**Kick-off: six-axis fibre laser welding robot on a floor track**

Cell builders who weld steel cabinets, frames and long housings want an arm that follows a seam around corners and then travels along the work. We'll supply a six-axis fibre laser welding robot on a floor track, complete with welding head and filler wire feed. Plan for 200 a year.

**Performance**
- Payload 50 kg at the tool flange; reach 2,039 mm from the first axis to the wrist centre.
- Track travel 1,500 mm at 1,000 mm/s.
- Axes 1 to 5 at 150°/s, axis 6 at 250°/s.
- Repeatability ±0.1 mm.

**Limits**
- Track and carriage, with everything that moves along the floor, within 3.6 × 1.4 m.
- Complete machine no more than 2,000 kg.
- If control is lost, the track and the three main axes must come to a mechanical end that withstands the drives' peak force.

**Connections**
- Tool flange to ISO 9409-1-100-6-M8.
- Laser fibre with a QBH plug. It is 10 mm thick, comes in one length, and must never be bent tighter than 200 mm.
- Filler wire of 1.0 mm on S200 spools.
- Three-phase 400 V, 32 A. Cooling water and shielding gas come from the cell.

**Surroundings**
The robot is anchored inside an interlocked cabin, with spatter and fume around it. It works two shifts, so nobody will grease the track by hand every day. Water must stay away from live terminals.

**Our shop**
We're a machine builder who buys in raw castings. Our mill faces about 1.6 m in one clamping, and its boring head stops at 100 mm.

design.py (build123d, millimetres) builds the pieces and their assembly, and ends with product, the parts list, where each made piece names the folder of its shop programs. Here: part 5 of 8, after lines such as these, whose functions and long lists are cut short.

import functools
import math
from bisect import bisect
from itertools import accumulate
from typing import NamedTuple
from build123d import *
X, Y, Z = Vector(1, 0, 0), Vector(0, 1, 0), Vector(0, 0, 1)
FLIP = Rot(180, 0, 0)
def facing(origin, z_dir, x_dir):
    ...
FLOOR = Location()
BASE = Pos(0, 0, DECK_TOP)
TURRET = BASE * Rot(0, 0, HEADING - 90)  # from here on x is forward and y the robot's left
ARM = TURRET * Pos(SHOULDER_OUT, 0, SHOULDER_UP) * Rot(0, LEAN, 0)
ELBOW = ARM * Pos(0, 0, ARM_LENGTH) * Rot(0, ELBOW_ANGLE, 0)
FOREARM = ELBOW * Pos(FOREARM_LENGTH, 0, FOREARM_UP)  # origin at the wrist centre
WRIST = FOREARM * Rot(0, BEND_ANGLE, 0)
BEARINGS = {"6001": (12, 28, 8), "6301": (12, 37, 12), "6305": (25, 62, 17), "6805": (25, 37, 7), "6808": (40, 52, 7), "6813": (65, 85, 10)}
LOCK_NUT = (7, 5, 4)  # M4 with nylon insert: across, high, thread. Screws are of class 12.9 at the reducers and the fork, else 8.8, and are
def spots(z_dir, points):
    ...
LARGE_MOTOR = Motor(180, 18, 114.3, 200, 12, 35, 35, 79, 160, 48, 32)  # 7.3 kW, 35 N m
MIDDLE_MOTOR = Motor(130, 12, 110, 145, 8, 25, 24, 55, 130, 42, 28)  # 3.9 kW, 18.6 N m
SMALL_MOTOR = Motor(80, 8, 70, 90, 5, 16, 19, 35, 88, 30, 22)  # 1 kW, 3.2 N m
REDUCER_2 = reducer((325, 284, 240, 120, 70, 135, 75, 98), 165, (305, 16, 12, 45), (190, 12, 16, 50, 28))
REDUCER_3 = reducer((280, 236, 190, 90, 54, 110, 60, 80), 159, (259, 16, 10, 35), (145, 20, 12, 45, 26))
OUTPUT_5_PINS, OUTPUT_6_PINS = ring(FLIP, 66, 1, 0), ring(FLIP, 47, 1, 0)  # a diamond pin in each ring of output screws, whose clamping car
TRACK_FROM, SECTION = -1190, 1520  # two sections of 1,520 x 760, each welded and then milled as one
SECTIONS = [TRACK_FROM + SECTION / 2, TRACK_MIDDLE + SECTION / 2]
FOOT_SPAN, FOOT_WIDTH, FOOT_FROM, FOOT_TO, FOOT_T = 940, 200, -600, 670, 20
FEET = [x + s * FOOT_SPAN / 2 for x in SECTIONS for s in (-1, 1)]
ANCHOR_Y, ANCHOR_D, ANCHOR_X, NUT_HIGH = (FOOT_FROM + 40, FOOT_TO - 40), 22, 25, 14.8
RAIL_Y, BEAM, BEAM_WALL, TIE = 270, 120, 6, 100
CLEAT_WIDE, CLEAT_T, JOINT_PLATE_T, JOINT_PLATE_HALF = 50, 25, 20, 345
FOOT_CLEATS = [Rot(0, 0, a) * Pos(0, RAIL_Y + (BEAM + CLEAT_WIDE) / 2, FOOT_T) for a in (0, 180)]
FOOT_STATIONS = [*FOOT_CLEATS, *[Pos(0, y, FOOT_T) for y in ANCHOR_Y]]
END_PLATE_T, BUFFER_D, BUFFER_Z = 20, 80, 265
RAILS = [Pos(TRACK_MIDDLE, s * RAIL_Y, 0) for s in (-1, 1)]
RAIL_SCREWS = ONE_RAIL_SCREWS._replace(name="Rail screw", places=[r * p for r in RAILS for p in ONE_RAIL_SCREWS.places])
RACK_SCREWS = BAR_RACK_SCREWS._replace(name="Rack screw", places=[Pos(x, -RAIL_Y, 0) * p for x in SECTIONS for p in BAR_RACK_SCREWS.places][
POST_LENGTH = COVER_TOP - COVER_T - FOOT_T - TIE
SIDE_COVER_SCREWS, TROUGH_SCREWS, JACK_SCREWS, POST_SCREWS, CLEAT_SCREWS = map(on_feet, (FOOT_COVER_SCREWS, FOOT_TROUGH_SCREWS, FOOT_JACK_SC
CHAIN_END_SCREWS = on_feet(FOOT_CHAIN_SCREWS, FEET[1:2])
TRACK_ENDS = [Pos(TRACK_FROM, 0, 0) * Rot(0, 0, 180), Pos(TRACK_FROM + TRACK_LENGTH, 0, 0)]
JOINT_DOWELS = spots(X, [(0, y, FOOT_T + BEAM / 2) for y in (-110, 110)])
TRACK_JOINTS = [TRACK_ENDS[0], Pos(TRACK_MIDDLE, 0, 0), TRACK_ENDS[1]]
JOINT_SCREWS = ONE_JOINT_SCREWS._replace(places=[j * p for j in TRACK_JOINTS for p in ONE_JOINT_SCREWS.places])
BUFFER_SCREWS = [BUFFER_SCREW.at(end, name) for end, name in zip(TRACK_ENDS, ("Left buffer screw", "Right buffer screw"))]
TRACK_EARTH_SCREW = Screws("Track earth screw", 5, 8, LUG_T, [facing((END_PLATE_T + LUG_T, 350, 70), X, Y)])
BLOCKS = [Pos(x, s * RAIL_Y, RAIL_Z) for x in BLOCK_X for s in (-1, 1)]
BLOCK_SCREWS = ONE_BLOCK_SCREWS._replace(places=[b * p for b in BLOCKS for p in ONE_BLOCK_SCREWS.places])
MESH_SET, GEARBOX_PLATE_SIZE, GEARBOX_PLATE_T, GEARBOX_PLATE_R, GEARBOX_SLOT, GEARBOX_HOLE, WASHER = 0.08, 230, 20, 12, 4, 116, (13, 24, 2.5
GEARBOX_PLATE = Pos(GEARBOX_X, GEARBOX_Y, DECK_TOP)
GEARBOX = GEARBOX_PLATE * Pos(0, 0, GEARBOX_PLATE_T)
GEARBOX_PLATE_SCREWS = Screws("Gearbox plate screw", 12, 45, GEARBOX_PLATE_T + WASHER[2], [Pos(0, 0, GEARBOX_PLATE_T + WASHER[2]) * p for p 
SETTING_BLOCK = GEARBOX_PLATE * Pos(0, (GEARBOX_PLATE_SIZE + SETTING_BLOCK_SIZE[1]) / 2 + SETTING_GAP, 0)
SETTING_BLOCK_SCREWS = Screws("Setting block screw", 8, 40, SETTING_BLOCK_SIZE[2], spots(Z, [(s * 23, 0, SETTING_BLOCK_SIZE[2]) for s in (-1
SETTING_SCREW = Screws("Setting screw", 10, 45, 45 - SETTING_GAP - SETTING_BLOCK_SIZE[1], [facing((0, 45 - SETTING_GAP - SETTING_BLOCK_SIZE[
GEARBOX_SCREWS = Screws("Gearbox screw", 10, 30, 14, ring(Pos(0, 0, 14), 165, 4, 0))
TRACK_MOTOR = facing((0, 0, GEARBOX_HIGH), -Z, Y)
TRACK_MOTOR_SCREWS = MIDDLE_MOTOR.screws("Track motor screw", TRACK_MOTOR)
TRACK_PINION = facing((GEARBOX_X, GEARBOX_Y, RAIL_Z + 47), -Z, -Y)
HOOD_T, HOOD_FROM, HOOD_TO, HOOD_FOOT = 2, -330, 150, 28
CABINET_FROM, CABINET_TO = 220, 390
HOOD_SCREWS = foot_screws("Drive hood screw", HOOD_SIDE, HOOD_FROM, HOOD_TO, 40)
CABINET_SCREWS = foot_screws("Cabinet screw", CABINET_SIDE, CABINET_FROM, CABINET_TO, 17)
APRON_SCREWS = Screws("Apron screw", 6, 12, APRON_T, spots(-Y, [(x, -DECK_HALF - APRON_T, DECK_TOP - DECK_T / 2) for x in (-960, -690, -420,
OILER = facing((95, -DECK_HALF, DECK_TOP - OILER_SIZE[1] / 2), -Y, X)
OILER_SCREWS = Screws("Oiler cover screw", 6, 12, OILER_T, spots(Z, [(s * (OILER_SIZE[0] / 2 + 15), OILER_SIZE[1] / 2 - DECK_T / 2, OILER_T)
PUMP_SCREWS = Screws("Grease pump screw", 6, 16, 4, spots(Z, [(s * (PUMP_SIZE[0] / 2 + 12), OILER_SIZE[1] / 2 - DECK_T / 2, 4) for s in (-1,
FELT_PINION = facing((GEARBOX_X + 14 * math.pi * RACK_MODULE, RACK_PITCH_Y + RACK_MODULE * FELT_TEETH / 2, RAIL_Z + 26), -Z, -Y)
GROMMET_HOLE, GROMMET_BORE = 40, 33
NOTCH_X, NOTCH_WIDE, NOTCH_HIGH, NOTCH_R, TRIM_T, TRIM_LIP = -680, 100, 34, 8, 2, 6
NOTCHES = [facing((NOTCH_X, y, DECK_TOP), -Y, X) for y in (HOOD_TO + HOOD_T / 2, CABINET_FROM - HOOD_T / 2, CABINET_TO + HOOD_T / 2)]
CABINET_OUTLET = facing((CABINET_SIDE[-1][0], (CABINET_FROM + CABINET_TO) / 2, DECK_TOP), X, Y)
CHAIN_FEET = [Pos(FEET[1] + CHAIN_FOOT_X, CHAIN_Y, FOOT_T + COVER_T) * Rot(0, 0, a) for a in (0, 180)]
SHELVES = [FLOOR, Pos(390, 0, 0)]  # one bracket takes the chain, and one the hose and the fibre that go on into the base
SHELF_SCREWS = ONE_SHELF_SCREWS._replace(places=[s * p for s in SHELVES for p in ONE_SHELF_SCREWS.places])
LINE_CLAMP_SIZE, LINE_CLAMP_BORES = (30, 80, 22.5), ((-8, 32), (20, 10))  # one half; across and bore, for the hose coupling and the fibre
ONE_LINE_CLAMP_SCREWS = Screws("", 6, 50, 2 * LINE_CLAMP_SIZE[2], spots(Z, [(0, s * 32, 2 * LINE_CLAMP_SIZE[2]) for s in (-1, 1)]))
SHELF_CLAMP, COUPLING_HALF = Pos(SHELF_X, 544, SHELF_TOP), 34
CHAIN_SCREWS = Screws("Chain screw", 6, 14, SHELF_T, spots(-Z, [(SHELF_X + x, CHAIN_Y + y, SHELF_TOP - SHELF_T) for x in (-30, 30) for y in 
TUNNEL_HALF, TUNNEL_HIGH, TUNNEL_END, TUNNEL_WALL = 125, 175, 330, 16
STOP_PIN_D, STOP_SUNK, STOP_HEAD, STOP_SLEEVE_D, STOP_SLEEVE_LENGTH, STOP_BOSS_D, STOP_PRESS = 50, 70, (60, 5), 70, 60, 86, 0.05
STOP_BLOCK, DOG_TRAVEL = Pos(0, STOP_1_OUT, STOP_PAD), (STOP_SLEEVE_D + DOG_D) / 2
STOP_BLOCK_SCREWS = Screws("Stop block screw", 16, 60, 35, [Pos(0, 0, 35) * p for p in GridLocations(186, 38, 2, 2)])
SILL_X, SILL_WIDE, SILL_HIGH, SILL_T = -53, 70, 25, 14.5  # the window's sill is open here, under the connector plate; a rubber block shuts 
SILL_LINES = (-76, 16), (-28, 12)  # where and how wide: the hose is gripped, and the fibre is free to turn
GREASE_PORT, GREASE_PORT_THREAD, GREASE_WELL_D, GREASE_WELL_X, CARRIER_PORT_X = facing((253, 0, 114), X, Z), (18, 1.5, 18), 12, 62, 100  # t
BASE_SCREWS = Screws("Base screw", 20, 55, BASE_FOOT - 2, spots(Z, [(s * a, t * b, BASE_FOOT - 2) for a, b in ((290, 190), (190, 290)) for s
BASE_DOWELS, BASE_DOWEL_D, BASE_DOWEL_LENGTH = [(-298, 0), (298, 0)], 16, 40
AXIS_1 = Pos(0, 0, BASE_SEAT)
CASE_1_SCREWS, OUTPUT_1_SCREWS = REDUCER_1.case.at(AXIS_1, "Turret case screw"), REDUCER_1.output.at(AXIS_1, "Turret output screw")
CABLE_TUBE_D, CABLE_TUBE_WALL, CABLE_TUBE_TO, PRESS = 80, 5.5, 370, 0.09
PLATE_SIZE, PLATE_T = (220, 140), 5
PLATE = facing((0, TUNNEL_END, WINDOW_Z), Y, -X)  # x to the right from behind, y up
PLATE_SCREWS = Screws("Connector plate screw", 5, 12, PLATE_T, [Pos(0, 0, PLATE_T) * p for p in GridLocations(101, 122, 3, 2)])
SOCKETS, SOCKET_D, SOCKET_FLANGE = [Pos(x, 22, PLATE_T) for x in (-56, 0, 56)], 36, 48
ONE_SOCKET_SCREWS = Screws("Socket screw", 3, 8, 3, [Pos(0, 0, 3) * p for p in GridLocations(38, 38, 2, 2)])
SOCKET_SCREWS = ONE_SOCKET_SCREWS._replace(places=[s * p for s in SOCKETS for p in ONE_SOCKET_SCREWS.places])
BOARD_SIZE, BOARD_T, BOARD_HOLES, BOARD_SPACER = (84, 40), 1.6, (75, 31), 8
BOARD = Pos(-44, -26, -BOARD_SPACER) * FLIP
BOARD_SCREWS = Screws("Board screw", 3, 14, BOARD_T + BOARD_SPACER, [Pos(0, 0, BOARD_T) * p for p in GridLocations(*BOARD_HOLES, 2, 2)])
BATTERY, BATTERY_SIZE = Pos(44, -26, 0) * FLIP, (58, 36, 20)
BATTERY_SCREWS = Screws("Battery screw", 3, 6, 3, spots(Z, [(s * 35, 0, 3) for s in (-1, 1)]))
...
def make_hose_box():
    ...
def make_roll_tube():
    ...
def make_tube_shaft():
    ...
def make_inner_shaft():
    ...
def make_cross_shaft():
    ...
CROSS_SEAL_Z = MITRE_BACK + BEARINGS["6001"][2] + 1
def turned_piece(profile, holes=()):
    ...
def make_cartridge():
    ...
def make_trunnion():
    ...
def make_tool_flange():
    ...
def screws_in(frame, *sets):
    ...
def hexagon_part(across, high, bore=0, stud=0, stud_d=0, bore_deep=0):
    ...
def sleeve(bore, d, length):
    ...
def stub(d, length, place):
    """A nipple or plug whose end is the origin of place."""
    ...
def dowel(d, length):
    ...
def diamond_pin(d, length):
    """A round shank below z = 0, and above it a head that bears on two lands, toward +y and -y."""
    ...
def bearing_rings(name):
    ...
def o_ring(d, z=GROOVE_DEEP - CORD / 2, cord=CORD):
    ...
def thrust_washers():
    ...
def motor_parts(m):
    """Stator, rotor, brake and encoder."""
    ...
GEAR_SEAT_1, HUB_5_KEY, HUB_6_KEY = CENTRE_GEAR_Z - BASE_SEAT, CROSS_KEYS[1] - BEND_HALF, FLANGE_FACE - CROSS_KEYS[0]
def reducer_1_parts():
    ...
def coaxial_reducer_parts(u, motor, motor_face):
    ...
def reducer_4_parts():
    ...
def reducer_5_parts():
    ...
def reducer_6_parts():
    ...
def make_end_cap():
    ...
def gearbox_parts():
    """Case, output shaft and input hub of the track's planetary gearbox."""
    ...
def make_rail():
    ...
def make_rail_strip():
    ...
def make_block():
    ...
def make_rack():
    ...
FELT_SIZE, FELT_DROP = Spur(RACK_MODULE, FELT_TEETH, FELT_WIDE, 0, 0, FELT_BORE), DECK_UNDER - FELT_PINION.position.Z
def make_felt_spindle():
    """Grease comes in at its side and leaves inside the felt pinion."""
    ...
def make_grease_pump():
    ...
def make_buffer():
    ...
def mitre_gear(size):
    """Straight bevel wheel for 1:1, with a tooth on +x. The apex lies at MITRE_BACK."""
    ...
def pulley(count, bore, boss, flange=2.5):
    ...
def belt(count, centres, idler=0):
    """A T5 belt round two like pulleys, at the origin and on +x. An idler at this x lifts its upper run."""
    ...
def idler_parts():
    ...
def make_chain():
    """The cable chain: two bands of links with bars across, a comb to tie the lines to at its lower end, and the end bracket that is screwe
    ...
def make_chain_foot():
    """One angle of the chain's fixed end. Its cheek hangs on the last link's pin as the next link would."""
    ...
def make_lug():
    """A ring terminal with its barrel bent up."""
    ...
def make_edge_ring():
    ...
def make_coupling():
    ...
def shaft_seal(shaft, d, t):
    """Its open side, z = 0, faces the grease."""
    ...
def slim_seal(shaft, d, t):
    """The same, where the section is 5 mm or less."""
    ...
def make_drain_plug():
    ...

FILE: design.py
def make_entry_block():
    """It slides down into the sill with a lip on each side of the wall, and the connector plate shuts it in. Its two notches are open toward the deck."""
    with BuildPart() as block:
        with Locations((SILL_X, TUNNEL_END - SILL_T / 2, 0)):
            Box(SILL_WIDE, SILL_T, SILL_HIGH, align=(Align.CENTER, Align.CENTER, Align.MIN))
            with GridLocations(1, SILL_T + PLATE_T, 1, 2):
                Box(SILL_WIDE + 10, PLATE_T, SILL_HIGH, align=(Align.CENTER, Align.CENTER, Align.MIN))
        with BuildSketch(Plane.XZ.offset(-TUNNEL_END)):
            for x, wide in SILL_LINES:
                with Locations((x, 0)):
                    SlotCenterToCenter(wide, wide, rotation=90)
        extrude(amount=2 * TUNNEL_WALL, both=True, mode=Mode.SUBTRACT)
    return block.part


def make_edge_trim():
    """A rubber channel with a steel core, which grips the rim of a notch."""
    with BuildPart() as trim:
        extrude(notch(TRIM_LIP) - notch(-TRIM_T), amount=HOOD_T / 2 + TRIM_T, both=True)
        extrude(notch(TRIM_LIP + 1) - notch(), amount=HOOD_T / 2 - 0.1, both=True, mode=Mode.SUBTRACT)
        split(bisect_by=Plane.XZ.offset(-2 * HOOD_T - 1), keep=Keep.BOTTOM)
    return trim.part


def make_cover_grommet():
    with BuildPart() as block:
        Box(ENTRY_SIZE[0], ENTRY_SIZE[1] + 0.4, ENTRY_SIZE[2])
        Hole(ENTRY_BORE / 2)
    return block.part


def make_grommet(hole=GROMMET_HOLE, bore=GROMMET_BORE, sheet=HOSE_BOX_T, rim=3):
    r, lip, t = hole / 2, hole / 2 + rim, sheet / 2
    return turned_piece([(bore / 2, -t - 2), (r + rim / 3, -t - 2), (lip, -t), (r, -t), (r, t), (lip, t), (r + rim / 3, t + 2), (bore / 2, t + 2)])


def eared_box(size, screws, radius):
    with BuildPart() as box:
        with BuildSketch():
            RectangleRounded(*size[:2], radius)
        extrude(amount=size[2])
        with BuildSketch():
            a, b = (Vector(p.position.X, p.position.Y) for p in screws.places)
            with Locations((a + b) / 2):
                SlotCenterToCenter((b - a).length, 2.6 * screws.d, rotation=math.degrees(math.atan2(b.Y - a.Y, b.X - a.X)))
        extrude(amount=screws.grip)
        add(passing(screws), mode=Mode.SUBTRACT)
    return box.part


def make_socket():
    with BuildPart() as socket:
        with BuildSketch():
            RectangleRounded(SOCKET_FLANGE, SOCKET_FLANGE, 4)
        extrude(amount=3)
        add(solid_of([(SOCKET_D / 2, -14), (SOCKET_D / 2, 16), (21, 16), (21, 38), (17, 42), (15, 62)]))  # with its keyed plug
        add(passing(ONE_SOCKET_SCREWS), mode=Mode.SUBTRACT)
    return socket.part


def make_plug_box():
    long, high, deep = PLUG_BOX_SIZE
    with BuildPart() as box:
        with BuildSketch():
            RectangleRounded(long, high, 12)
        extrude(amount=deep)
        fillet(box.edges().group_by(Axis.Z)[-1], 6)
        add([solid_of([(r, -8), (r, 8), (r - 2, 10), (r - 2, GLAND)], p) for r, glands in ((15, SUPPLY_GLANDS), (11, MOTOR_GLANDS), (19, HOSE_GLANDS[:1]), (15, HOSE_GLANDS[1:])) for p in glands])
        add(tapped(PLUG_BOX_SCREWS), mode=Mode.SUBTRACT)
    return box.part


def make_distributor():
    """With a keyed plug in each side."""
    long, wide, high = DISTRIBUTOR_SIZE
    with BuildPart() as block:
        with BuildSketch(), Locations((DISTRIBUTOR_X, 0)):
            RectangleRounded(long, wide, 6)
        extrude(amount=high)
        with BuildSketch(), Locations((DISTRIBUTOR_X + 14, 0)):
            RectangleRounded(long, wide, 6)
        extrude(amount=DISTRIBUTOR_SCREWS.grip)
        add([stub(PLUG_D, abs(p.position.Y) - wide / 2, p) for p in DISTRIBUTOR_PLUGS])
        add(passing(DISTRIBUTOR_SCREWS), mode=Mode.SUBTRACT)
    return block.part


def hose_clamp_halves():
    """Body and cap, parted through the two large bores. The thin hose and the fibre snap into open eyes on the cap."""
    long = CLAMP_SIZE[0]
    with BuildPart() as clamp:
        Box(*CLAMP_SIZE, align=(Align.CENTER, Align.CENTER, Align.MIN))
        fillet(clamp.edges().filter_by(Axis.Z), 5)
        for y, z, d in CLAMP_HOLES[2:]:
            with Locations((0, y, z)):
                Cylinder(d / 2 + 6, long, rotation=(0, 90, 0))
                Box(long, 0.8 * d, 2 * d, align=(Align.CENTER, Align.CENTER, Align.MIN), mode=Mode.SUBTRACT)
        add([through(d, facing((long / 2, y, z), X, Z), long) for y, z, d in CLAMP_HOLES] + passing(CLAMP_SCREWS), mode=Mode.SUBTRACT)
    halves = []
    for keep in (Keep.BOTTOM, Keep.TOP):
        with BuildPart() as half:
            add(clamp.part)
            split(bisect_by=Plane.XY.offset(CLAMP_HOLES[0][1]), keep=keep)
        halves.append(half.part)
    return halves


def make_line_clamp():
    long, _, high = LINE_CLAMP_SIZE
    with BuildPart() as half:
        Box(*LINE_CLAMP_SIZE, align=(Align.CENTER, Align.CENTER, Align.MIN))
        fillet(half.edges().filter_by(Axis.Z), 5)
        add([through(d, facing((long / 2, y, high), X, Z), long) for y, d in LINE_CLAMP_BORES] + passing(ONE_LINE_CLAMP_SCREWS), mode=Mode.SUBTRACT)
    return half.part


def make_hose_coupling():
    r, neck = LINE_CLAMP_BORES[0][1] / 2, LINE_CLAMP_SIZE[0] / 2
    side = [(r, neck), (r + 3, neck), (r + 3, COUPLING_HALF - 4), (r + 1, COUPLING_HALF), (0, COUPLING_HALF)]
    return turned_piece([(x, -z) for x, z in side[::-1]] + side)


def hose_guide_parts():
    """The foot, and the ring that swivels on it."""
    t, r = GUIDE_FOOT_SCREWS.grip, GUIDE_BORE / 2
    pin = lambda g: [(22, t + g), (10 + g, t + g), (10 + g, t + 4 - g), (14 + g, t + 4 - g), (14 + g, t + 8 + g), (0, t + 8 + g)]
    with BuildPart() as eye:
        add(solid_of([(22, t + 0.04), (22, GUIDE_HIGH - r - 1)]))
        add(turned([(r + 3, -GUIDE_WIDE / 2), (r + 7, -GUIDE_WIDE / 2), (r + 7, GUIDE_WIDE / 2), (r + 3, GUIDE_WIDE / 2), (r, GUIDE_WIDE / 2 - 5), (r, 5 - GUIDE_WIDE / 2)], facing((0, 0, GUIDE_HIGH), X, Z)))
        add(turned([(0, 0), (22, 0), *pin(0.04)]), mode=Mode.SUBTRACT)
    return turned_piece([(0, 0), (66, 0), (66, t), *pin(0)], passing(GUIDE_FOOT_SCREWS)), eye.part


def make_conduit_fitting():
    r, neck = FITTING_BORE / 2, FITTING_HOLE / 2 - 0.3
    coils = [p for z in range(52, FITTING_HIGH - 5, 12) for p in ((r + 2, z), (r + 5, z + 2), (r + 5, z + 5), (r + 2, z + 7))]
    with BuildPart() as fitting:
        with BuildSketch():
            RectangleRounded(FITTING_FLANGE, FITTING_FLANGE, 7)
        extrude(amount=6)
        add(solid_of([(r + 6, 6), (r + 6, 20), (r + 10, 22), (r + 10, 42), (r + 5, 47), (r + 2, 47), *coils, (r + 2, FITTING_HIGH + 2)]))
        add([through(FITTING_BORE, Pos(0, 0, FITTING_HIGH + 2), FITTING_HIGH + 2)] + passing(FITTING_SCREWS), mode=Mode.SUBTRACT)
        add(turned([(r, 0), (r, 1 - FITTING_NECK), (r + 1, -FITTING_NECK), (neck - 0.5, -FITTING_NECK), (neck, 0.5 - FITTING_NECK), (neck, 0)]))
    return fitting.part


HUB_FOOT, HUB_END = 10, 10 + SPOOL_WIDE


def spool_hub_parts():
    """The fixed spindle, and the hub that turns on it against its brake."""
    r = (SPOOL_BORE - 0.3) / 2
    pin = lambda g: [(36, 5 + g), (15 + g, 5 + g), (15 + g, 40 - g), (19 + g, 40 - g), (19 + g, 50 + g), (0, 50 + g)]
    return (turned_piece([(0, 0), (36, 0), *pin(0)], tapped(SPOOL_SCREW)),
            turned_piece([*pin(0.04)[::-1], (36, HUB_FOOT), (r, HUB_FOOT), (r, HUB_END - 1), (12, HUB_END - 1), (12, HUB_END + 16), (0, HUB_END + 16)]))


def make_spool_nut():
    return turned_piece([(12, HUB_END), (34, HUB_END), (34, HUB_END + 5), (24, HUB_END + 8), (22, HUB_END + 18), (12, HUB_END + 18)])


def make_spool():
    r, a, b = SPOOL_D / 2, HUB_FOOT, HUB_END
    with BuildPart() as spool:
        add(turned([(SPOOL_BORE / 2, a), (r, a), (r, a + 4), (52, a + 4), (52, b - 4), (r, b - 4), (r, b), (SPOOL_BORE / 2, b)]))
        with BuildSketch(Plane.XY.offset(b)), PolarLocations(0, 6):
            Polygon((40, -14), (78, -36), (88, 0), (78, 36), (40, 14), align=None)
        extrude(amount=-2, mode=Mode.SUBTRACT)
    return spool.part


def make_wire_coil():
    return turned_piece([(52, HUB_FOOT + 4), (94, HUB_FOOT + 4), (94, HUB_END - 4), (52, HUB_END - 4)])


FEEDER_WINDOW, FEEDER_KNOBS = facing((10, -FEEDER_SIZE[1] / 2, 98), -Y, X), [Pos(x, -15, FEEDER_SIZE[2]) for x in (-35, 55)]
FEEDER_OUTLET, FEEDER_INLET = facing((FEEDER_SIZE[0] / 2, 15, 90), X, Z), facing((-FEEDER_SIZE[0] / 2, 0, 90), -X, Z)
FEEDER_PANE, FEEDER_DOOR, FEEDER_HINGES = (90, 62), 10, (-75, 75)
FEEDER_HEADS = [FEEDER_WINDOW * p for p in GridLocations(FEEDER_PANE[0] + 14, FEEDER_PANE[1] + 14, 2, 2)] + spots(X, [(FEEDER_SIZE[0] / 2, y, 50) for y in (-5, 30)])  # screws of pane and drive


def window_pane():
    with BuildPart() as pane:
        with BuildSketch():
            RectangleRounded(*FEEDER_PANE, 5)
        extrude(amount=-3)
    return pane.part


def make_feeder():
    with BuildPart() as feeder:
        Box(*FEEDER_SIZE, align=(Align.CENTER, Align.CENTER, Align.MIN))
        fillet(feeder.edges().filter_by(Axis.Y), 6)
        add([FEEDER_WINDOW * window_pane()] + [through(8, p, 9) for p in (*FEEDER_KNOBS, FEEDER_OUTLET)] + tapped(FEEDER_SCREWS), mode=Mode.SUBTRACT)
        long, wide, high = FEEDER_SIZE
        with BuildSketch(Plane.XZ.offset(wide / 2 - FEEDER_DOOR)), Locations((0, high / 2)):  # the door's seam
            Rectangle(long + 2, high + 2)
            RectangleRounded(long - 3, high - 3, 4.5, mode=Mode.SUBTRACT)
        extrude(amount=1.5, mode=Mode.SUBTRACT)
        with Locations([(x, -wide / 2, 7) for x in FEEDER_HINGES]):
            Cylinder(4, 40, rotation=(0, 90, 0))
        add([p * solid_of([(4, -1), (4, 0.5), (3, 1.8), (1.5, 2.2)]) for p in FEEDER_HEADS])
    return feeder.part


def make_feeder_knob():
    return turned_piece([(0, -8), (4.01, -8), (4.01, 0), (6, 0), (6, 10), (13, 12), (13, 22), (11, 24), (0, 24)])


def make_feeder_outlet():
    return turned_piece([(0, -8), (4.01, -8), (4.01, 0), (24, 0), (24, 22), (15, 26), (15, 44), (7, 50), (0, 50)])


def make_weaver():
    r, spigot, end = BEAM_BORE / 2, (LENS_D + 0.1 - PLAY) / 2, WEAVER_SPIGOT
    top = [(WEAVER_D / 2, 0), (spigot, 0), (spigot, end - 0.5), (spigot - 0.5, end), (r, end)]
    return turned_piece([(x, -WEAVER_HIGH - z) for x, z in top[::-1]] + top, passing(OPTICS_SCREWS))


def make_lens(focal):
    crown = LENS_T + 18 ** 2 / (0.9 * focal)
    with BuildPart() as lens:
        with BuildSketch(Plane.XZ):
            with BuildLine():
                Polyline((18, LENS_T), (LENS_D / 2, LENS_T), (LENS_D / 2, 0), (0, 0), (0, crown))
                TangentArc((0, crown), (18, LENS_T), tangent=(1, 0))
            make_face()
        revolve(axis=Axis.Z)
    return lens.part


def make_cover_glass():
    return turned_piece([(0, 0), (GLASS_D / 2, 0), (GLASS_D / 2, GLASS_T), (0, GLASS_T)])


def make_glass_seal():
    """A C open to the beam."""
    r, bore, high = GLASS_D / 2 + 0.1, GLASS_SEAL_BORE / 2, GLASS_SEAL_HIGH
    lip = [(r, high - 0.4), (bore + 1, high + GLASS_SEAL_SQUEEZE), (bore + 0.6, high + GLASS_SEAL_SQUEEZE), (bore, high - 0.3), (bore, high - 0.6), (r - 1.2, high - 1)]
    return turned_piece([(bore, 0), (r, 0), *lip, (r - 1.2, 0.7), (bore, 0.7)])


def make_fibre_socket():
    r = QBH_D / 2
    with BuildPart() as socket:
        add(turned([(6, -4), (10.98, -4), (10.98, 0), (29, 0), (29, 5), (r, 5), (r, 40), (r + 1.5, 40), (r + 1.5, 54), (9, 54), (9, QBH_HIGH), (0, QBH_HIGH), (0, FIBRE_END), (6, FIBRE_END)]))
        add([stub(10, 12, p) for p in QBH_PORTS] + [stub(8, 8, QBH_CONTACT)])
        add(passing(QBH_SCREWS), mode=Mode.SUBTRACT)
    return socket.part


CAMERA_SOCKET = facing((0, CAMERA_EYE.Y + 4, CAMERA_LEAD_Z), -X, Z)


def make_camera():
    """On its angled foot."""
    with BuildPart() as camera:
        with BuildSketch(), Locations((0, 20)):
            RectangleRounded(50, 48, 4)
        extrude(amount=CAMERA_SCREWS.grip)
        with Locations((0, CAMERA_SOCKET.position.Y, 0)):
            Box(18, 16, CAMERA_EYE.Z + 4, align=(Align.MIN, Align.CENTER, Align.MIN))
        with BuildSketch(Plane(CAMERA).offset(-16)):
            RectangleRounded(CAMERA_SQUARE, CAMERA_SQUARE, 3)
        extrude(amount=16 - CAMERA_LENGTH)
        add(stub(22, 18, CAMERA))
        add(passing(CAMERA_SCREWS), mode=Mode.SUBTRACT)
    return camera.part


def make_push_fitting():
    with BuildPart() as fitting:
        add(hexagon_part(13, 9, stud=7, stud_d=8))
        add(solid_of([(6, 9), (6, 18)]))
        add(through(4, Pos(0, 0, 18), 25), mode=Mode.SUBTRACT)
    return fitting.part


def make_wire_guide():
    tip = 12 - WIRE_GUIDE_OUT
    return turned_piece([(0.6, tip), (1.6, tip), (3, tip + 12), (3, tip + 28), (4.5, tip + 28), (4.5, -8), (6, -8), (6, 0), (3, 0), (3, 14), (0.6, 14)])


# ================================================================ where the repeated parts sit
GROMMETS = [TURRET * MOTOR_HOOD_HOLE, ELBOW * HOSE_BOX * HOSE_BOX_HOLE]
LARGE_MOTORS = [TURRET * TURRET_MOTOR, TURRET * SHOULDER_MOTOR]
LARGE_ROTORS = [TURRET * TURRET_ROTOR, TURRET * SHOULDER_MOTOR]
MIDDLE_MOTORS = [GEARBOX * TRACK_MOTOR, ELBOW * ELBOW_MOTOR]
SMALL_MOTORS = [ELBOW * p for p in (ROLL_MOTOR, BEND_MOTOR, FLANGE_MOTOR)]
SMALL_ROTORS = [ELBOW * p for p in (ROLL_ROTOR, BEND_ROTOR, FLANGE_MOTOR)]
CROSS_SHAFTS = [FOREARM * BEND_CROSS, FOREARM * FLANGE_CROSS, FOREARM * FLANGE_PIVOT]
CROSS_BEARINGS = [c * Pos(0, 0, z) for c in CROSS_SHAFTS for z in (MITRE_BACK, CARTRIDGE_END - BEARINGS["6001"][2])]
SMALL_MITRES = [FOREARM * INNER_MITRE, CROSS_SHAFTS[1] * OUTWARD, CROSS_SHAFTS[2] * OUTWARD, WRIST * INPUT_MITRE]
FORK_PULLEYS = [c * FORK_PULLEY for c in (*CROSS_SHAFTS, FOREARM * facing((0, 0, 0), Y, X))]
BELT_MIDDLE = Pos(0, 0, CARTRIDGE_END + FORK_BOSS + PULLEY_WIDE / 2)
SMALL_KEYS = [c * key_place(CROSS_D, z) for c in CROSS_SHAFTS for z in CROSS_KEYS] + [FOREARM * INNER_SHAFT * key_place(CROSS_D, z) for z in INNER_SHAFT_KEYS]
SMALL_KEYS += [FOREARM * AXIS_5 * key_place(CROSS_D, HUB_5_KEY), WRIST * AXIS_6 * INPUT_PHASE * key_place(CROSS_D, HUB_6_KEY)]
LARGE_KEYS = [FOREARM * TUBE_SHAFT * key_place(TUBE_SHAFT_D, z) for z in TUBE_SHAFT_KEYS] + [ELBOW * ROLL_TUBE * key_place(ROLL_TUBE_D, z) for z in ROLL_TUBE_KEYS]
PULLEY_SET = PULLEY_WIDE / 2


def set_screws(*wheels):
    return [place * set_place(bore, z, SET_SCREW[bore][1]) for place, bore, z in wheels]


def clocking(centre, pin):
    """The place of a diamond pin, with x toward the dowel or spigot that centres the joint."""
    return facing(pin.position, Plane(pin).z_dir, centre.position - pin.position)


SMALL_SETS = set_screws(*[(p, CROSS_D, MITRE_SET) for p in (*SMALL_MITRES, CROSS_SHAFTS[0] * OUTWARD)], *[(p, CROSS_D, FORK_BOSS + PULLEY_SET) for p in FORK_PULLEYS], (FOREARM * COUPLING, CROSS_D, 8))
MIDDLE_SETS = set_screws((FOREARM * TUBE_MITRE, TUBE_SHAFT_D, MITRE_SET), (FOREARM * TUBE_PULLEY, TUBE_SHAFT_D, REAR_BOSS + PULLEY_SET), (ELBOW * MOTOR_PULLEY, SMALL_MOTOR.shaft, REAR_BOSS + PULLEY_SET),
                         (ELBOW * ROLL_PINION, SMALL_MOTOR.shaft, ROLL_PINION_SIZE.hub / 2))
LARGE_SETS = set_screws(*[(p, s.bore, s.hub / 2) for p, s in ((TRACK_PINION, TRACK_PINION_SIZE), (TURRET * TURRET_PINION, TURRET_PINION_SIZE), (ELBOW * ROLL_GEAR, ROLL_GEAR_SIZE))])
PLUGS = [TURRET * p for p, _ in TURRET_PLUGS] + [ELBOW * p for p, _ in ELBOW_PLUGS]
CONNECTOR_PLATE, CENTRE_GEAR = BASE * PLATE, TURRET * Pos(0, 0, CENTRE_GEAR_Z)
FOCUS_LENS, COLLIMATING_LENS = WRIST * on_beam(BODY_FROM + FOCUS_SEAT, -X), WRIST * COLLIMATOR * Pos(0, 0, COLLIMATOR_SEAT) * FLIP
NOZZLE_HOLDER, FIBRE_SOCKET = WRIST * on_beam(BODY_TO), WRIST * COLLIMATOR * Pos(0, 0, COLLIMATOR_HIGH)
PUSH_FITTINGS = [WRIST * p for p in WATER_PORTS] + [NOZZLE_HOLDER * GAS_PORT]
ELBOW_FITTING_SCREWS, HEAD_FITTING_SCREWS = FITTING_SCREWS.at(ELBOW_FITTING, "Elbow fitting screw"), FITTING_SCREWS.at(HEAD_FITTING, "Head fitting screw")
FITTING_NUTS = [lid * Pos(0, 0, -FITTING_SCREWS.grip - t) * p * FLIP for lid, t in ((ELBOW * ELBOW_FITTING, HOSE_BOX_T), (WRIST * HEAD_FITTING, HEAD_LID_T)) for p in FITTING_SCREWS.places]
LUGS = [CONNECTOR_PLATE * EARTH_SCREW.places[0], TRACK_ENDS[1] * TRACK_EARTH_SCREW.places[0]]
EDGE_RINGS = [BASE * Pos(0, 0, CABLE_TUBE_TO), BASE * Pos(0, 0, CABLE_TUBE_FROM) * FLIP]
WRIST_PLUGS = [frame * p for frame, plugs in ((ELBOW, ROLL_PLUGS), (FOREARM, FORK_PLUGS), (WRIST, BEND_PLUGS), (ELBOW, WALL_PLUGS)) for p, _ in plugs]
PIN_PAIRS = [[frame * p for p in pins] for frame, pins in ((ELBOW, GEAR_PLATE_PINS), (FOREARM, FORK_PINS), (WRIST, BRACKET_PINS), (WRIST, BODY_PINS), (NOZZLE_HOLDER, HOLDER_PINS))]
DOWELS = [centre for centre, _ in PIN_PAIRS]
DIAMOND_PINS = [clocking(*pair) for pair in PIN_PAIRS] + [WRIST * clocking(axis, axis * pins[0]) for axis, pins in ((AXIS_5, OUTPUT_5_PINS), (AXIS_6, OUTPUT_6_PINS))]
BASE_PINS = [BASE * Pos(p) for p in BASE_DOWELS]
STOPS = [*(TURRET * p for p in (STOP_1, *STOPS_2)), *(ELBOW * p for p in STOPS_3)]
SECTION_BEAMS = [Pos(x, s * RAIL_Y, FOOT_T + BEAM / 2) for x in SECTIONS for s in (-1, 1)]
JOINT_PLATES = [Pos(x, 0, 0) * Rot(0, 0, a) * Pos(SECTION / 2, 0, 0) for x in SECTIONS for a in (180, 0)]
LEVELLING_NUTS = [Pos(x, 0, 0) * p * Pos(-ANCHOR_X, 0, CLEAT_T * (k < len(FOOT_CLEATS))) for x in FEET for k, p in enumerate(FOOT_STATIONS)]
LINE_CLAMPS = [SHELVES[1] * SHELF_CLAMP, TURRET * POST_CLAMP]
SHELF_CLAMP_SCREWS, POST_CLAMP_SCREWS = (ONE_LINE_CLAMP_SCREWS.at(p, f"{name} clamp screw") for p, name in zip(LINE_CLAMPS, ("Shelf", "Post")))
BUSH_PLACES = [*(FOREARM * TUBE_SHAFT * end * Pos(0, 0, -BUSH_SEAT_DEEP) for end in TUBE_SHAFT_ENDS), FOREARM * facing((NOSE_SEAT_FLOOR, 0, 0), -X, Z)]
BUSH_SEALS = [bush * Pos(0, 0, BUSH_LENGTH + 1 + BUSH_SEAL[2]) * FLIP for bush in BUSH_PLACES[:2]]
CARTRIDGE_RING_D, TRUNNION_RING_D = (d - PLAY - 2 * CARTRIDGE_GROOVE[2] + CARTRIDGE_CORD for d in (CARTRIDGE_D, TRUNNION_PILOT))
PLATE_WASHERS = [GEARBOX_PLATE * p * Pos(0, 0, -WASHER[2]) for p in GEARBOX_PLATE_SCREWS.places]


def along(point, direction):
    return Plane(point, z_dir=direction).location


def in_line_clamp(clamp, k, x=0):
    """On the line of the hose coupling (0) or of the fibre (1)."""
    return clamp * facing((x, LINE_CLAMP_BORES[k][0], LINE_CLAMP_SIZE[2]), X, Y)

if __name__ == "__main__":
    large, middle, small = (motor_parts(m) for m in (LARGE_MOTOR, MIDDLE_MOTOR, SMALL_MOTOR))
    gearbox, unit_1, unit_4, unit_5, unit_6 = gearbox_parts(), reducer_1_parts(), reducer_4_parts(), reducer_5_parts(), reducer_6_parts()
    unit_2, unit_3 = coaxial_reducer_parts(REDUCER_2, LARGE_MOTOR, SHOULDER_PAD - SHOULDER_FACE), coaxial_reducer_parts(REDUCER_3, MIDDLE_MOTOR, ELBOW_PAD - ELBOW_FACE)
    placed = lambda piece, places: [place * piece for place in places]
    cabinet_side, idler, spool_hub, hose_clamp, hose_guide, thrust = make_cabinet_side(), idler_parts(), spool_hub_parts(), hose_clamp_halves(), hose_guide_parts(), thrust_washers()
    assembly = Compound(children=[
        *placed(make_foot(), [Pos(x, 0, 0) for x in FEET]),  # Foot
        *placed(make_beam(), SECTION_BEAMS),  # Beam
        *placed(make_joint_plate(), JOINT_PLATES),  # Joint plate
        *placed(make_cleat(), [Pos(x, 0, 0) * p for x in FEET for p in FOOT_CLEATS]),  # Cleat
        *screws_in(FLOOR, CLEAT_SCREWS),  # Foot screw
        *screws_in(FLOOR, JOINT_SCREWS),  # Joint screw
        *placed(hexagon_part(24, NUT_HIGH, 16), [p * Pos(0, 0, -JOINT_SCREWS.grip) * FLIP for p in JOINT_SCREWS.places]),  # Joint nut
        *placed(dowel(BASE_DOWEL_D, BASE_DOWEL_LENGTH), [TRACK_JOINTS[1] * p * Pos(0, 0, -BASE_DOWEL_LENGTH / 2) for p in JOINT_DOWELS]),  # Joint dowel
        *placed(make_tie(), [Pos(x, 0, TIE_Z) for x in FEET]),  # Tie
        *placed(make_rack_bar(), [Pos(x, -RAIL_Y, 0) for x in SECTIONS]),  # Rack bar
        *placed(make_rail_bar(), [Pos(x, RAIL_Y, 0) for x in SECTIONS]),  # Rail bar
        *placed(make_end_plate(), TRACK_ENDS),  # End plate
        *placed(make_buffer(), [end * facing((0, 0, BUFFER_Z), X, Z) for end in TRACK_ENDS]),  # Buffer
        *screws_in(FLOOR, BUFFER_SCREWS[0]),  # Left buffer screw
        *screws_in(FLOOR, BUFFER_SCREWS[1]),  # Right buffer screw
        *placed(hexagon_part(24, NUT_HIGH, 16), LEVELLING_NUTS),  # Levelling nut
        *screws_in(FLOOR, JACK_SCREWS),  # Levelling screw
        *placed(make_rail(), RAILS),  # Rail
        *screws_in(FLOOR, RAIL_SCREWS),  # Rail screw
        *placed(make_rail_strip(), RAILS),  # Rail strip
        FLOOR * make_rack(),  # Rack-1
        *screws_in(FLOOR, RACK_SCREWS),  # Rack screw
        *placed(make_side_cover(), [Pos(x, 0, 0) * Rot(0, 0, a) for x in SECTIONS for a in (0, 180)]),  # Side cover
        *screws_in(FLOOR, SIDE_COVER_SCREWS),  # Side cover screw
        *placed(sleeve(6.4, 16, POST_LENGTH), [p * Pos(0, 0, -POST_SCREWS.grip) for p in POST_SCREWS.places]),  # Cover post
        *placed(make_middle_cover(), [Pos(x, 0, 0) for x in SECTIONS]),  # Middle cover
        *screws_in(FLOOR, POST_SCREWS),  # Middle cover screw
        *placed(make_trough(), [Pos(x, 0, 0) for x in SECTIONS]),  # Trough
        *screws_in(FLOOR, TROUGH_SCREWS),  # Trough screw
        *placed(make_chain_foot(), CHAIN_FEET),  # Chain end
        *screws_in(FLOOR, CHAIN_END_SCREWS),  # Chain end screw
        *placed(make_lug(), LUGS),  # Earth lug
        *screws_in(TRACK_ENDS[1], TRACK_EARTH_SCREW),  # Track earth screw

        *placed(make_block(), BLOCKS),  # Block
        *placed(make_riser(), BLOCKS),  # Riser
        FLOOR * make_deck(),  # Deck-1
        *screws_in(FLOOR, BLOCK_SCREWS),  # Block screw
        GEARBOX_PLATE * make_gearbox_plate(),  # Gearbox plate-1
        *placed(sleeve(*WASHER), PLATE_WASHERS),  # Gearbox plate washer
        *screws_in(GEARBOX_PLATE, GEARBOX_PLATE_SCREWS),  # Gearbox plate screw
        SETTING_BLOCK * make_setting_block(),  # Setting block-1
        *screws_in(SETTING_BLOCK, SETTING_BLOCK_SCREWS),  # Setting block screw
        *screws_in(SETTING_BLOCK, SETTING_SCREW),  # Setting screw
        SETTING_BLOCK * SETTING_SCREW.places[0] * Pos(0, 0, -SETTING_SCREW.grip) * hexagon_part(16, 8.4, SETTING_SCREW.d),  # Setting nut-1
        GEARBOX * gearbox[0],  # Gearbox case-1
        GEARBOX * Rot(0, 0, -90) * gearbox[1],  # Gearbox shaft-1
        GEARBOX * gearbox[2],  # Gearbox hub-1
        *screws_in(GEARBOX, GEARBOX_SCREWS),  # Gearbox screw
        TRACK_PINION * spur_wheel(TRACK_PINION_SIZE),  # Track pinion-1
        FELT_PINION * make_felt_spindle(),  # Felt spindle-1
        FELT_PINION * spur_wheel(FELT_SIZE),  # Felt pinion-1
        *screws_in(GEARBOX, TRACK_MOTOR_SCREWS),  # Track motor screw
        FLOOR * make_drive_hood(),  # Drive hood-1
        Pos(0, HOOD_FROM, 0) * make_drive_hood_front(),  # Drive hood front-1
        Pos(0, HOOD_TO + HOOD_T, 0) * make_drive_hood_back(),  # Drive hood back-1
        *screws_in(FLOOR, HOOD_SCREWS),  # Drive hood screw
        FLOOR * make_cabinet(),  # Cabinet-1
        *placed(cabinet_side, [Pos(0, CABINET_FROM, 0), Pos(0, CABINET_TO + HOOD_T, 0)]),  # Cabinet side
        *screws_in(FLOOR, CABINET_SCREWS),  # Cabinet screw
        *placed(make_edge_trim(), [*NOTCHES, CABINET_OUTLET]),  # Edge trim
        *placed(make_chain_bracket(), SHELVES),  # Chain bracket
        *screws_in(FLOOR, SHELF_SCREWS),  # Chain bracket screw
        FLOOR * make_chain(),  # Cable chain-1
        *screws_in(FLOOR, CHAIN_SCREWS),  # Chain screw
        *placed(make_line_clamp(), [c * half for c in LINE_CLAMPS for half in (FLOOR, Pos(0, 0, 2 * LINE_CLAMP_SIZE[2]) * Rot(0, 180, 0))]),  # Line clamp
        *placed(make_hose_coupling(), [in_line_clamp(c, 0) for c in LINE_CLAMPS]),  # Hose coupling
        *screws_in(FLOOR, SHELF_CLAMP_SCREWS),  # Shelf clamp screw
        *screws_in(FLOOR, POST_CLAMP_SCREWS),  # Post clamp screw
        FLOOR * make_apron(),  # Apron-1
        *screws_in(FLOOR, APRON_SCREWS),  # Apron screw
        OILER * make_grease_pump(),  # Grease pump-1
        *screws_in(OILER, PUMP_SCREWS),  # Grease pump screw
        OILER * make_oiler_cover(),  # Oiler cover-1
        *screws_in(OILER, OILER_SCREWS),  # Oiler cover screw

        BASE * make_base(),  # Base-1
        BASE_PINS[0] * Pos(0, 0, -BASE_DOWEL_LENGTH / 2) * dowel(BASE_DOWEL_D, BASE_DOWEL_LENGTH),  # Base dowel-1
        clocking(*BASE_PINS) * diamond_pin(BASE_DOWEL_D, BASE_DOWEL_LENGTH),  # Base diamond pin-1
        *screws_in(BASE, BASE_SCREWS),  # Base screw
        BASE * make_cable_tube(),  # Cable tube-1
        *placed(make_edge_ring(), EDGE_RINGS),  # Edge ring
        BASE * make_entry_block(),  # Entry block-1
        BASE * GREASE_PORT * make_drain_plug(),  # Drain plug-1
        CONNECTOR_PLATE * make_connector_plate(),  # Connector plate-1
        *screws_in(CONNECTOR_PLATE, PLATE_SCREWS),  # Connector plate screw
        *placed(make_socket(), [CONNECTOR_PLATE * p for p in SOCKETS]),  # Socket
        *screws_in(CONNECTOR_PLATE, EARTH_SCREW),  # Earth screw
        *screws_in(CONNECTOR_PLATE, SOCKET_SCREWS),  # Socket screw
        *placed(sleeve(3.2, 6, BOARD_SPACER), [CONNECTOR_PLATE * BOARD * p * Pos(0, 0, -BOARD_SCREWS.grip) for p in BOARD_SCREWS.places]),  # Board spacer
        CONNECTOR_PLATE * BOARD * make_battery_board(),  # Battery board-1
        *screws_in(CONNECTOR_PLATE * BOARD, BOARD_SCREWS),  # Board screw
        CONNECTOR_PLATE * BATTERY * eared_box(BATTERY_SIZE, BATTERY_SCREWS, 3),  # Battery pack-1
        *screws_in(CONNECTOR_PLATE * BATTERY, BATTERY_SCREWS),  # Battery screw
        BASE * STOP_BLOCK * make_stop_block(),  # Stop block-1
        BASE * STOP_BLOCK * make_stop_dog(),  # Stop dog-1
        *screws_in(BASE * STOP_BLOCK, STOP_BLOCK_SCREWS),  # Stop block screw
        *placed(make_stop_pin(), STOPS),  # Stop pin
        *placed(sleeve(STOP_PIN_D + STOP_PRESS, STOP_SLEEVE_D, STOP_SLEEVE_LENGTH), STOPS),  # Stop sleeve

        TURRET * AXIS_1 * unit_1[0],  # Turret reducer case-1
        BASE * AXIS_1 * unit_1[1],  # Turret reducer carrier-1
        TURRET * AXIS_1 * unit_1[2],  # Turret reducer hub-1
        *screws_in(TURRET, CASE_1_SCREWS),  # Turret case screw
        *screws_in(BASE, OUTPUT_1_SCREWS),  # Turret output screw
        CENTRE_GEAR * make_centre_gear(),  # Centre gear-1
        *screws_in(CENTRE_GEAR, CENTRE_GEAR_SCREWS),  # Centre gear screw
        TURRET * make_turret(),  # Turret-1
        TURRET * Pos(0, 0, TUBE_SEAL_Z) * shaft_seal(CABLE_TUBE_D, TUBE_SEAL_D, TUBE_SEAL_T),  # Tube seal-1
        TURRET * TURRET_PINION * make_turret_pinion(),  # Turret pinion-1
        *screws_in(TURRET, TURRET_MOTOR_SCREWS),  # Turret motor screw
        TURRET * make_hose_post(),  # Hose post-1
        *screws_in(TURRET, POST_SCREWS_TURRET),  # Hose post screw
        TURRET * make_fibre_bracket(),  # Fibre bracket-1
        *screws_in(TURRET, FIBRE_BRACKET_SCREWS),  # Fibre bracket screw
        TURRET * FIBRE_EYE * make_grommet(FIBRE_HOLE, FIBRE_BORE, FIBRE_BRACKET_T),  # Fibre grommet-1
        TURRET * PLUG_BOX * make_plug_box(),  # Plug box-1
        *screws_in(TURRET * PLUG_BOX, PLUG_BOX_SCREWS),  # Plug box screw
        TURRET * SHOULDER * AXIS_2 * unit_2[0],  # Shoulder reducer case-1
        ARM * AXIS_2 * unit_2[1],  # Shoulder reducer carrier-1
        TURRET * SHOULDER * AXIS_2 * Rot(0, 0, 180) * unit_2[2],  # Shoulder reducer hub-1
        *screws_in(TURRET, CASE_2_SCREWS),  # Shoulder case screw
        *screws_in(TURRET, SHOULDER_MOTOR_SCREWS),  # Shoulder motor screw
        TURRET * make_motor_hood(),  # Motor hood-1
        TURRET * MOTOR_HOOD_FRONT * make_motor_hood_front(),  # Motor hood front-1
        TURRET * MOTOR_HOOD_BACK * make_motor_hood_back(),  # Motor hood back-1
        *screws_in(TURRET, MOTOR_HOOD_SCREWS),  # Motor hood screw

        ARM * make_lower_arm(),  # Lower arm-1
        *screws_in(ARM, OUTPUT_2_SCREWS),  # Shoulder output screw
        *screws_in(ARM, OUTPUT_3_SCREWS),  # Elbow output screw
        ARM * make_shoulder_cap(),  # Shoulder cap-1
        *screws_in(ARM, SHOULDER_CAP_SCREWS),  # Shoulder cap screw
        ARM * ARM_HEAD * make_elbow_cap(),  # Elbow cap-1
        *screws_in(ARM, ELBOW_CAP_SCREWS),  # Elbow cap screw
        ARM * make_arm_cover(),  # Arm cover-1
        *screws_in(ARM, ARM_COVER_SCREWS),  # Arm cover screw
        ARM * GUIDE_FOOT * hose_guide[0],  # Hose guide foot-1
        ARM * GUIDE_RING * hose_guide[1],  # Hose guide ring-1
        *screws_in(ARM * GUIDE_FOOT, GUIDE_FOOT_SCREWS),  # Hose guide screw
        *placed(hose_clamp[0], [ARM * p for p in ARM_CLAMPS]),  # Hose clamp
        *placed(hose_clamp[1], [ARM * p for p in ARM_CLAMPS]),  # Hose clamp cap
        *screws_in(ARM, ARM_CLAMP_SCREWS),  # Hose clamp screw
        ARM * make_spool_bracket(),  # Spool bracket-1
        *screws_in(ARM, SPOOL_BRACKET_SCREWS),  # Spool bracket screw
        ARM * SPOOL * spool_hub[0],  # Spool spindle-1
        ARM * SPOOL * spool_hub[1],  # Spool hub-1
        *screws_in(ARM * SPOOL, SPOOL_SCREW),  # Spool hub screw
        ARM * SPOOL * make_spool(),  # Spool-1
        ARM * SPOOL * make_wire_coil(),  # Wire coil-1
        ARM * SPOOL * make_spool_nut(),  # Spool nut-1

        ELBOW * AXIS_3 * unit_3[0],  # Elbow reducer case-1
        ARM * ARM_HEAD * AXIS_3 * unit_3[1],  # Elbow reducer carrier-1
        ELBOW * AXIS_3 * Rot(0, 0, 90) * unit_3[2],  # Elbow reducer hub-1
        *screws_in(ELBOW, CASE_3_SCREWS),  # Elbow case screw
        ELBOW * make_elbow_housing(),  # Elbow housing-1
        *screws_in(ELBOW, ELBOW_MOTOR_SCREWS),  # Elbow motor screw
        FOREARM * AXIS_4 * unit_4[0],  # Roll reducer case-1
        FOREARM * AXIS_4 * unit_4[1],  # Roll reducer carrier-1
        ELBOW * behind(ROLL_FACE, ROLL_ANGLE) * FLIP * unit_4[2],  # Roll reducer hub-1
        *screws_in(ELBOW, CASE_4_SCREWS),  # Roll case screw
        ELBOW * ROLL_TUBE * make_roll_tube(),  # Roll tube-1
        ELBOW * ROLL_TUBE * bearing_rings("6808")[0],  # Roll tube bearing inner-1
        ELBOW * ROLL_TUBE * bearing_rings("6808")[1],  # Roll tube bearing outer-1
        ELBOW * ROLL_GEAR * make_roll_gear(),  # Roll gear-1
        ELBOW * ROLL_GEAR * o_ring(ROLL_TUBE_D + 2 * ROLL_RING_GROOVE[2] - ROLL_RING_CORD, ROLL_RING_GROOVE[0], ROLL_RING_CORD),  # Roll gear O-ring-1
        ELBOW * ROLL_PINION * make_roll_pinion(),  # Roll pinion-1
        ELBOW * GEAR_WALL * Pos(0, 0, GEAR_SEAL[2] - GEAR_SEAL_DEEP) * FLIP * shaft_seal(*GEAR_SEAL),  # Gear seal-1
        ELBOW * make_gasket(),  # Gasket-1
        ELBOW * make_gear_plate(),  # Gear plate-1
        *screws_in(ELBOW, GEAR_PLATE_SCREWS),  # Gear plate screw
        ELBOW * behind(GEAR_PLATE_BACK) * bearing_rings("6805")[0],  # Rear bearing inner-1
        ELBOW * behind(GEAR_PLATE_BACK) * bearing_rings("6805")[1],  # Rear bearing outer-1
        FOREARM * TUBE_PULLEY * pulley(REAR_PULLEY_TEETH, TUBE_SHAFT_D, REAR_BOSS),  # Tube pulley-1
        ELBOW * MOTOR_PULLEY * pulley(REAR_PULLEY_TEETH, SMALL_MOTOR.shaft, REAR_BOSS, flange=0),  # Motor pulley-1
        ELBOW * behind(GEAR_PLATE_BACK - REAR_BOSS - PULLEY_WIDE / 2, BEND_MOTOR_ANGLE) * belt(REAR_PULLEY_TEETH, BEND_MOTOR_CENTRES),  # Rear belt-1
        FOREARM * COUPLING * make_coupling(),  # Coupling-1
        ELBOW * make_motor_bridge(),  # Motor bridge-1
        *screws_in(ELBOW, BRIDGE_SCREWS),  # Bridge screw
        *screws_in(ELBOW, ROLL_MOTOR_SCREWS),  # Roll motor screw
        *screws_in(ELBOW, BEND_MOTOR_SCREWS),  # Bend motor screw
        *screws_in(ELBOW, FLANGE_MOTOR_SCREWS),  # Flange motor screw
        *placed(hexagon_part(10, STANDOFF_LENGTH, 6, STANDOFFS.length, 6, 11), [ELBOW * p for p in STANDOFFS.places]),  # Cover standoff
        ELBOW * make_rear_cover(),  # Rear cover-1
        ELBOW * COVER_ENTRY * make_cover_grommet(),  # Cover grommet-1
        *screws_in(ELBOW, REAR_COVER_SCREWS),  # Rear cover screw
        ELBOW * make_top_plate(),  # Top plate-1
        ELBOW * HOSE_BOX * make_distributor(),  # Distributor-1
        *screws_in(ELBOW * HOSE_BOX, DISTRIBUTOR_SCREWS),  # Distributor screw
        ELBOW * HOSE_BOX * make_hose_box(),  # Hose box-1
        *screws_in(ELBOW * HOSE_BOX, HOSE_BOX_SCREWS),  # Hose box screw
        *screws_in(ELBOW, TOP_SCREWS),  # Top plate screw
        ELBOW * FEEDER * make_feeder(),  # Feeder-1

        ELBOW * FEEDER * FEEDER_WINDOW * window_pane(),  # Feeder window-1
        *placed(make_feeder_knob(), [ELBOW * FEEDER * p for p in FEEDER_KNOBS]),  # Feeder knob
        ELBOW * FEEDER * FEEDER_OUTLET * make_feeder_outlet(),  # Feeder outlet-1
        *screws_in(ELBOW * FEEDER, FEEDER_SCREWS),  # Feeder screw
        *placed(make_conduit_fitting(), [ELBOW * ELBOW_FITTING, WRIST * HEAD_FITTING]),  # Conduit fitting
        *screws_in(ELBOW, ELBOW_FITTING_SCREWS),  # Elbow fitting screw
        *placed(hexagon_part(*LOCK_NUT), FITTING_NUTS),  # Fitting nut

        FOREARM * make_forearm(),  # Forearm-1
        FOREARM * FOREARM_NOSE * Pos(0, 0, FOREARM_SEAL[2] - FOREARM_SEAL_DEEP) * FLIP * shaft_seal(*FOREARM_SEAL),  # Forearm seal-1
        *screws_in(FOREARM, OUTPUT_4_SCREWS),  # Roll output screw
        FOREARM * make_fork(),  # Fork-1
        *screws_in(FOREARM, FORK_SCREWS),  # Fork screw
        FOREARM * TUBE_SHAFT * make_tube_shaft(),  # Tube shaft-1
        FOREARM * INNER_SHAFT * make_inner_shaft(),  # Inner shaft-1
        *placed(sleeve(CROSS_D + 0.05, BUSH_D + 0.02, BUSH_LENGTH), BUSH_PLACES),  # Shaft bush
        *placed(slim_seal(*BUSH_SEAL), BUSH_SEALS),  # Bush seal
        FOREARM * TUBE_MITRE * FLIP * bearing_rings("6305")[0],  # Front bearing inner-1
        FOREARM * TUBE_MITRE * FLIP * bearing_rings("6305")[1],  # Front bearing outer-1
        *placed(thrust[0], [FOREARM * p for p in THRUST_PLACES]),  # Thrust bearing outer
        *placed(thrust[1], [FOREARM * p for p in THRUST_PLACES]),  # Thrust bearing inner
        FOREARM * INNER_MITRE * FLIP * sleeve(CROSS_D + 0.05, MITRE_SPACER_D, MITRE_SPACER),  # Mitre spacer-1
        FOREARM * TUBE_MITRE * mitre_gear(LARGE_MITRE),  # Tube mitre-1
        CROSS_SHAFTS[0] * OUTWARD * mitre_gear(CROSS_MITRE),  # Cross mitre-1
        *placed(mitre_gear(SMALL_MITRE), SMALL_MITRES),  # Small mitre
        *placed(make_cartridge(), CROSS_SHAFTS[:2]),  # Cartridge
        *placed(o_ring(CARTRIDGE_RING_D, CARTRIDGE_GROOVE[0], CARTRIDGE_CORD), CROSS_SHAFTS[:2]),  # Cartridge O-ring
        *screws_in(FOREARM, BEND_CARTRIDGE_SCREWS),  # Bend cartridge screw
        *screws_in(FOREARM, FLANGE_CARTRIDGE_SCREWS),  # Flange cartridge screw
        *placed(make_cross_shaft(), CROSS_SHAFTS),  # Cross shaft
        *placed(slim_seal(*CROSS_SEAL), [c * Pos(0, 0, CROSS_SEAL_Z) for c in CROSS_SHAFTS]),  # Cross seal
        *placed(bearing_rings("6001")[0], CROSS_BEARINGS),  # Cross bearing inner
        *placed(bearing_rings("6001")[1], CROSS_BEARINGS),  # Cross bearing outer
        *placed(pulley(FORK_PULLEY_TEETH, CROSS_D, FORK_BOSS), FORK_PULLEYS),  # Fork pulley
        CROSS_SHAFTS[0] * BELT_MIDDLE * belt(FORK_PULLEY_TEETH, -BEND_APEX, IDLER_ALONG[0]),  # Left belt-1
        CROSS_SHAFTS[1] * BELT_MIDDLE * belt(FORK_PULLEY_TEETH, -FLANGE_APEX, IDLER_ALONG[1]),  # Right belt-1
        *placed(idler[0], [FOREARM * p for p in IDLERS]),  # Idler hub
        *placed(idler[1], [FOREARM * p for p in IDLERS]),  # Idler roller
        *screws_in(FOREARM, LEFT_IDLER_SCREW),  # Left idler screw
        *screws_in(FOREARM, RIGHT_IDLER_SCREW),  # Right idler screw
        FOREARM * make_left_cover(),  # Left cover-1
        *screws_in(FOREARM, LEFT_COVER_SCREWS),  # Left cover screw
        FOREARM * make_right_cover(),  # Right cover-1
        *screws_in(FOREARM, RIGHT_COVER_SCREWS),  # Right cover screw
        FOREARM * AXIS_5 * unit_5[0],  # Bend reducer case-1
        WRIST * AXIS_5 * unit_5[1],  # Bend reducer carrier-1
        FOREARM * AXIS_5 * unit_5[2],  # Bend reducer hub-1
        *screws_in(FOREARM, CASE_5_SCREWS),  # Bend case screw
        *screws_in(WRIST, OUTPUT_5_SCREWS),  # Bend output screw
        WRIST * make_bend_body(),  # Bend body-1
        WRIST * FLANGE_PIVOT * make_trunnion(),  # Trunnion-1
        WRIST * FLANGE_PIVOT * o_ring(TRUNNION_RING_D, TRUNNION_RING_Z, CARTRIDGE_CORD),  # Trunnion O-ring-1
        *screws_in(WRIST * FLANGE_PIVOT, TRUNNION_SCREWS),  # Trunnion screw
        CROSS_SHAFTS[2] * Pos(0, 0, TRUNNION_BEARING_Z) * bearing_rings("6813")[0],  # Trunnion bearing inner-1
        CROSS_SHAFTS[2] * Pos(0, 0, TRUNNION_BEARING_Z) * bearing_rings("6813")[1],  # Trunnion bearing outer-1
        WRIST * AXIS_6 * unit_6[0],  # Flange reducer case-1
        WRIST * AXIS_6 * unit_6[1],  # Flange reducer carrier-1
        WRIST * AXIS_6 * INPUT_PHASE * unit_6[2],  # Flange reducer hub-1
        WRIST * AXIS_6 * make_end_cap(),  # End cap-1
        *screws_in(WRIST, CASE_6_SCREWS),  # Flange case screw
        WRIST * INPUT_MITRE * FLIP * bearing_rings("6301")[0],  # Input bearing inner-1
        WRIST * INPUT_MITRE * FLIP * bearing_rings("6301")[1],  # Input bearing outer-1
        WRIST * TOOL_FACE * make_tool_flange(),  # Tool flange-1
        *screws_in(WRIST, OUTPUT_6_SCREWS),  # Tool flange screw
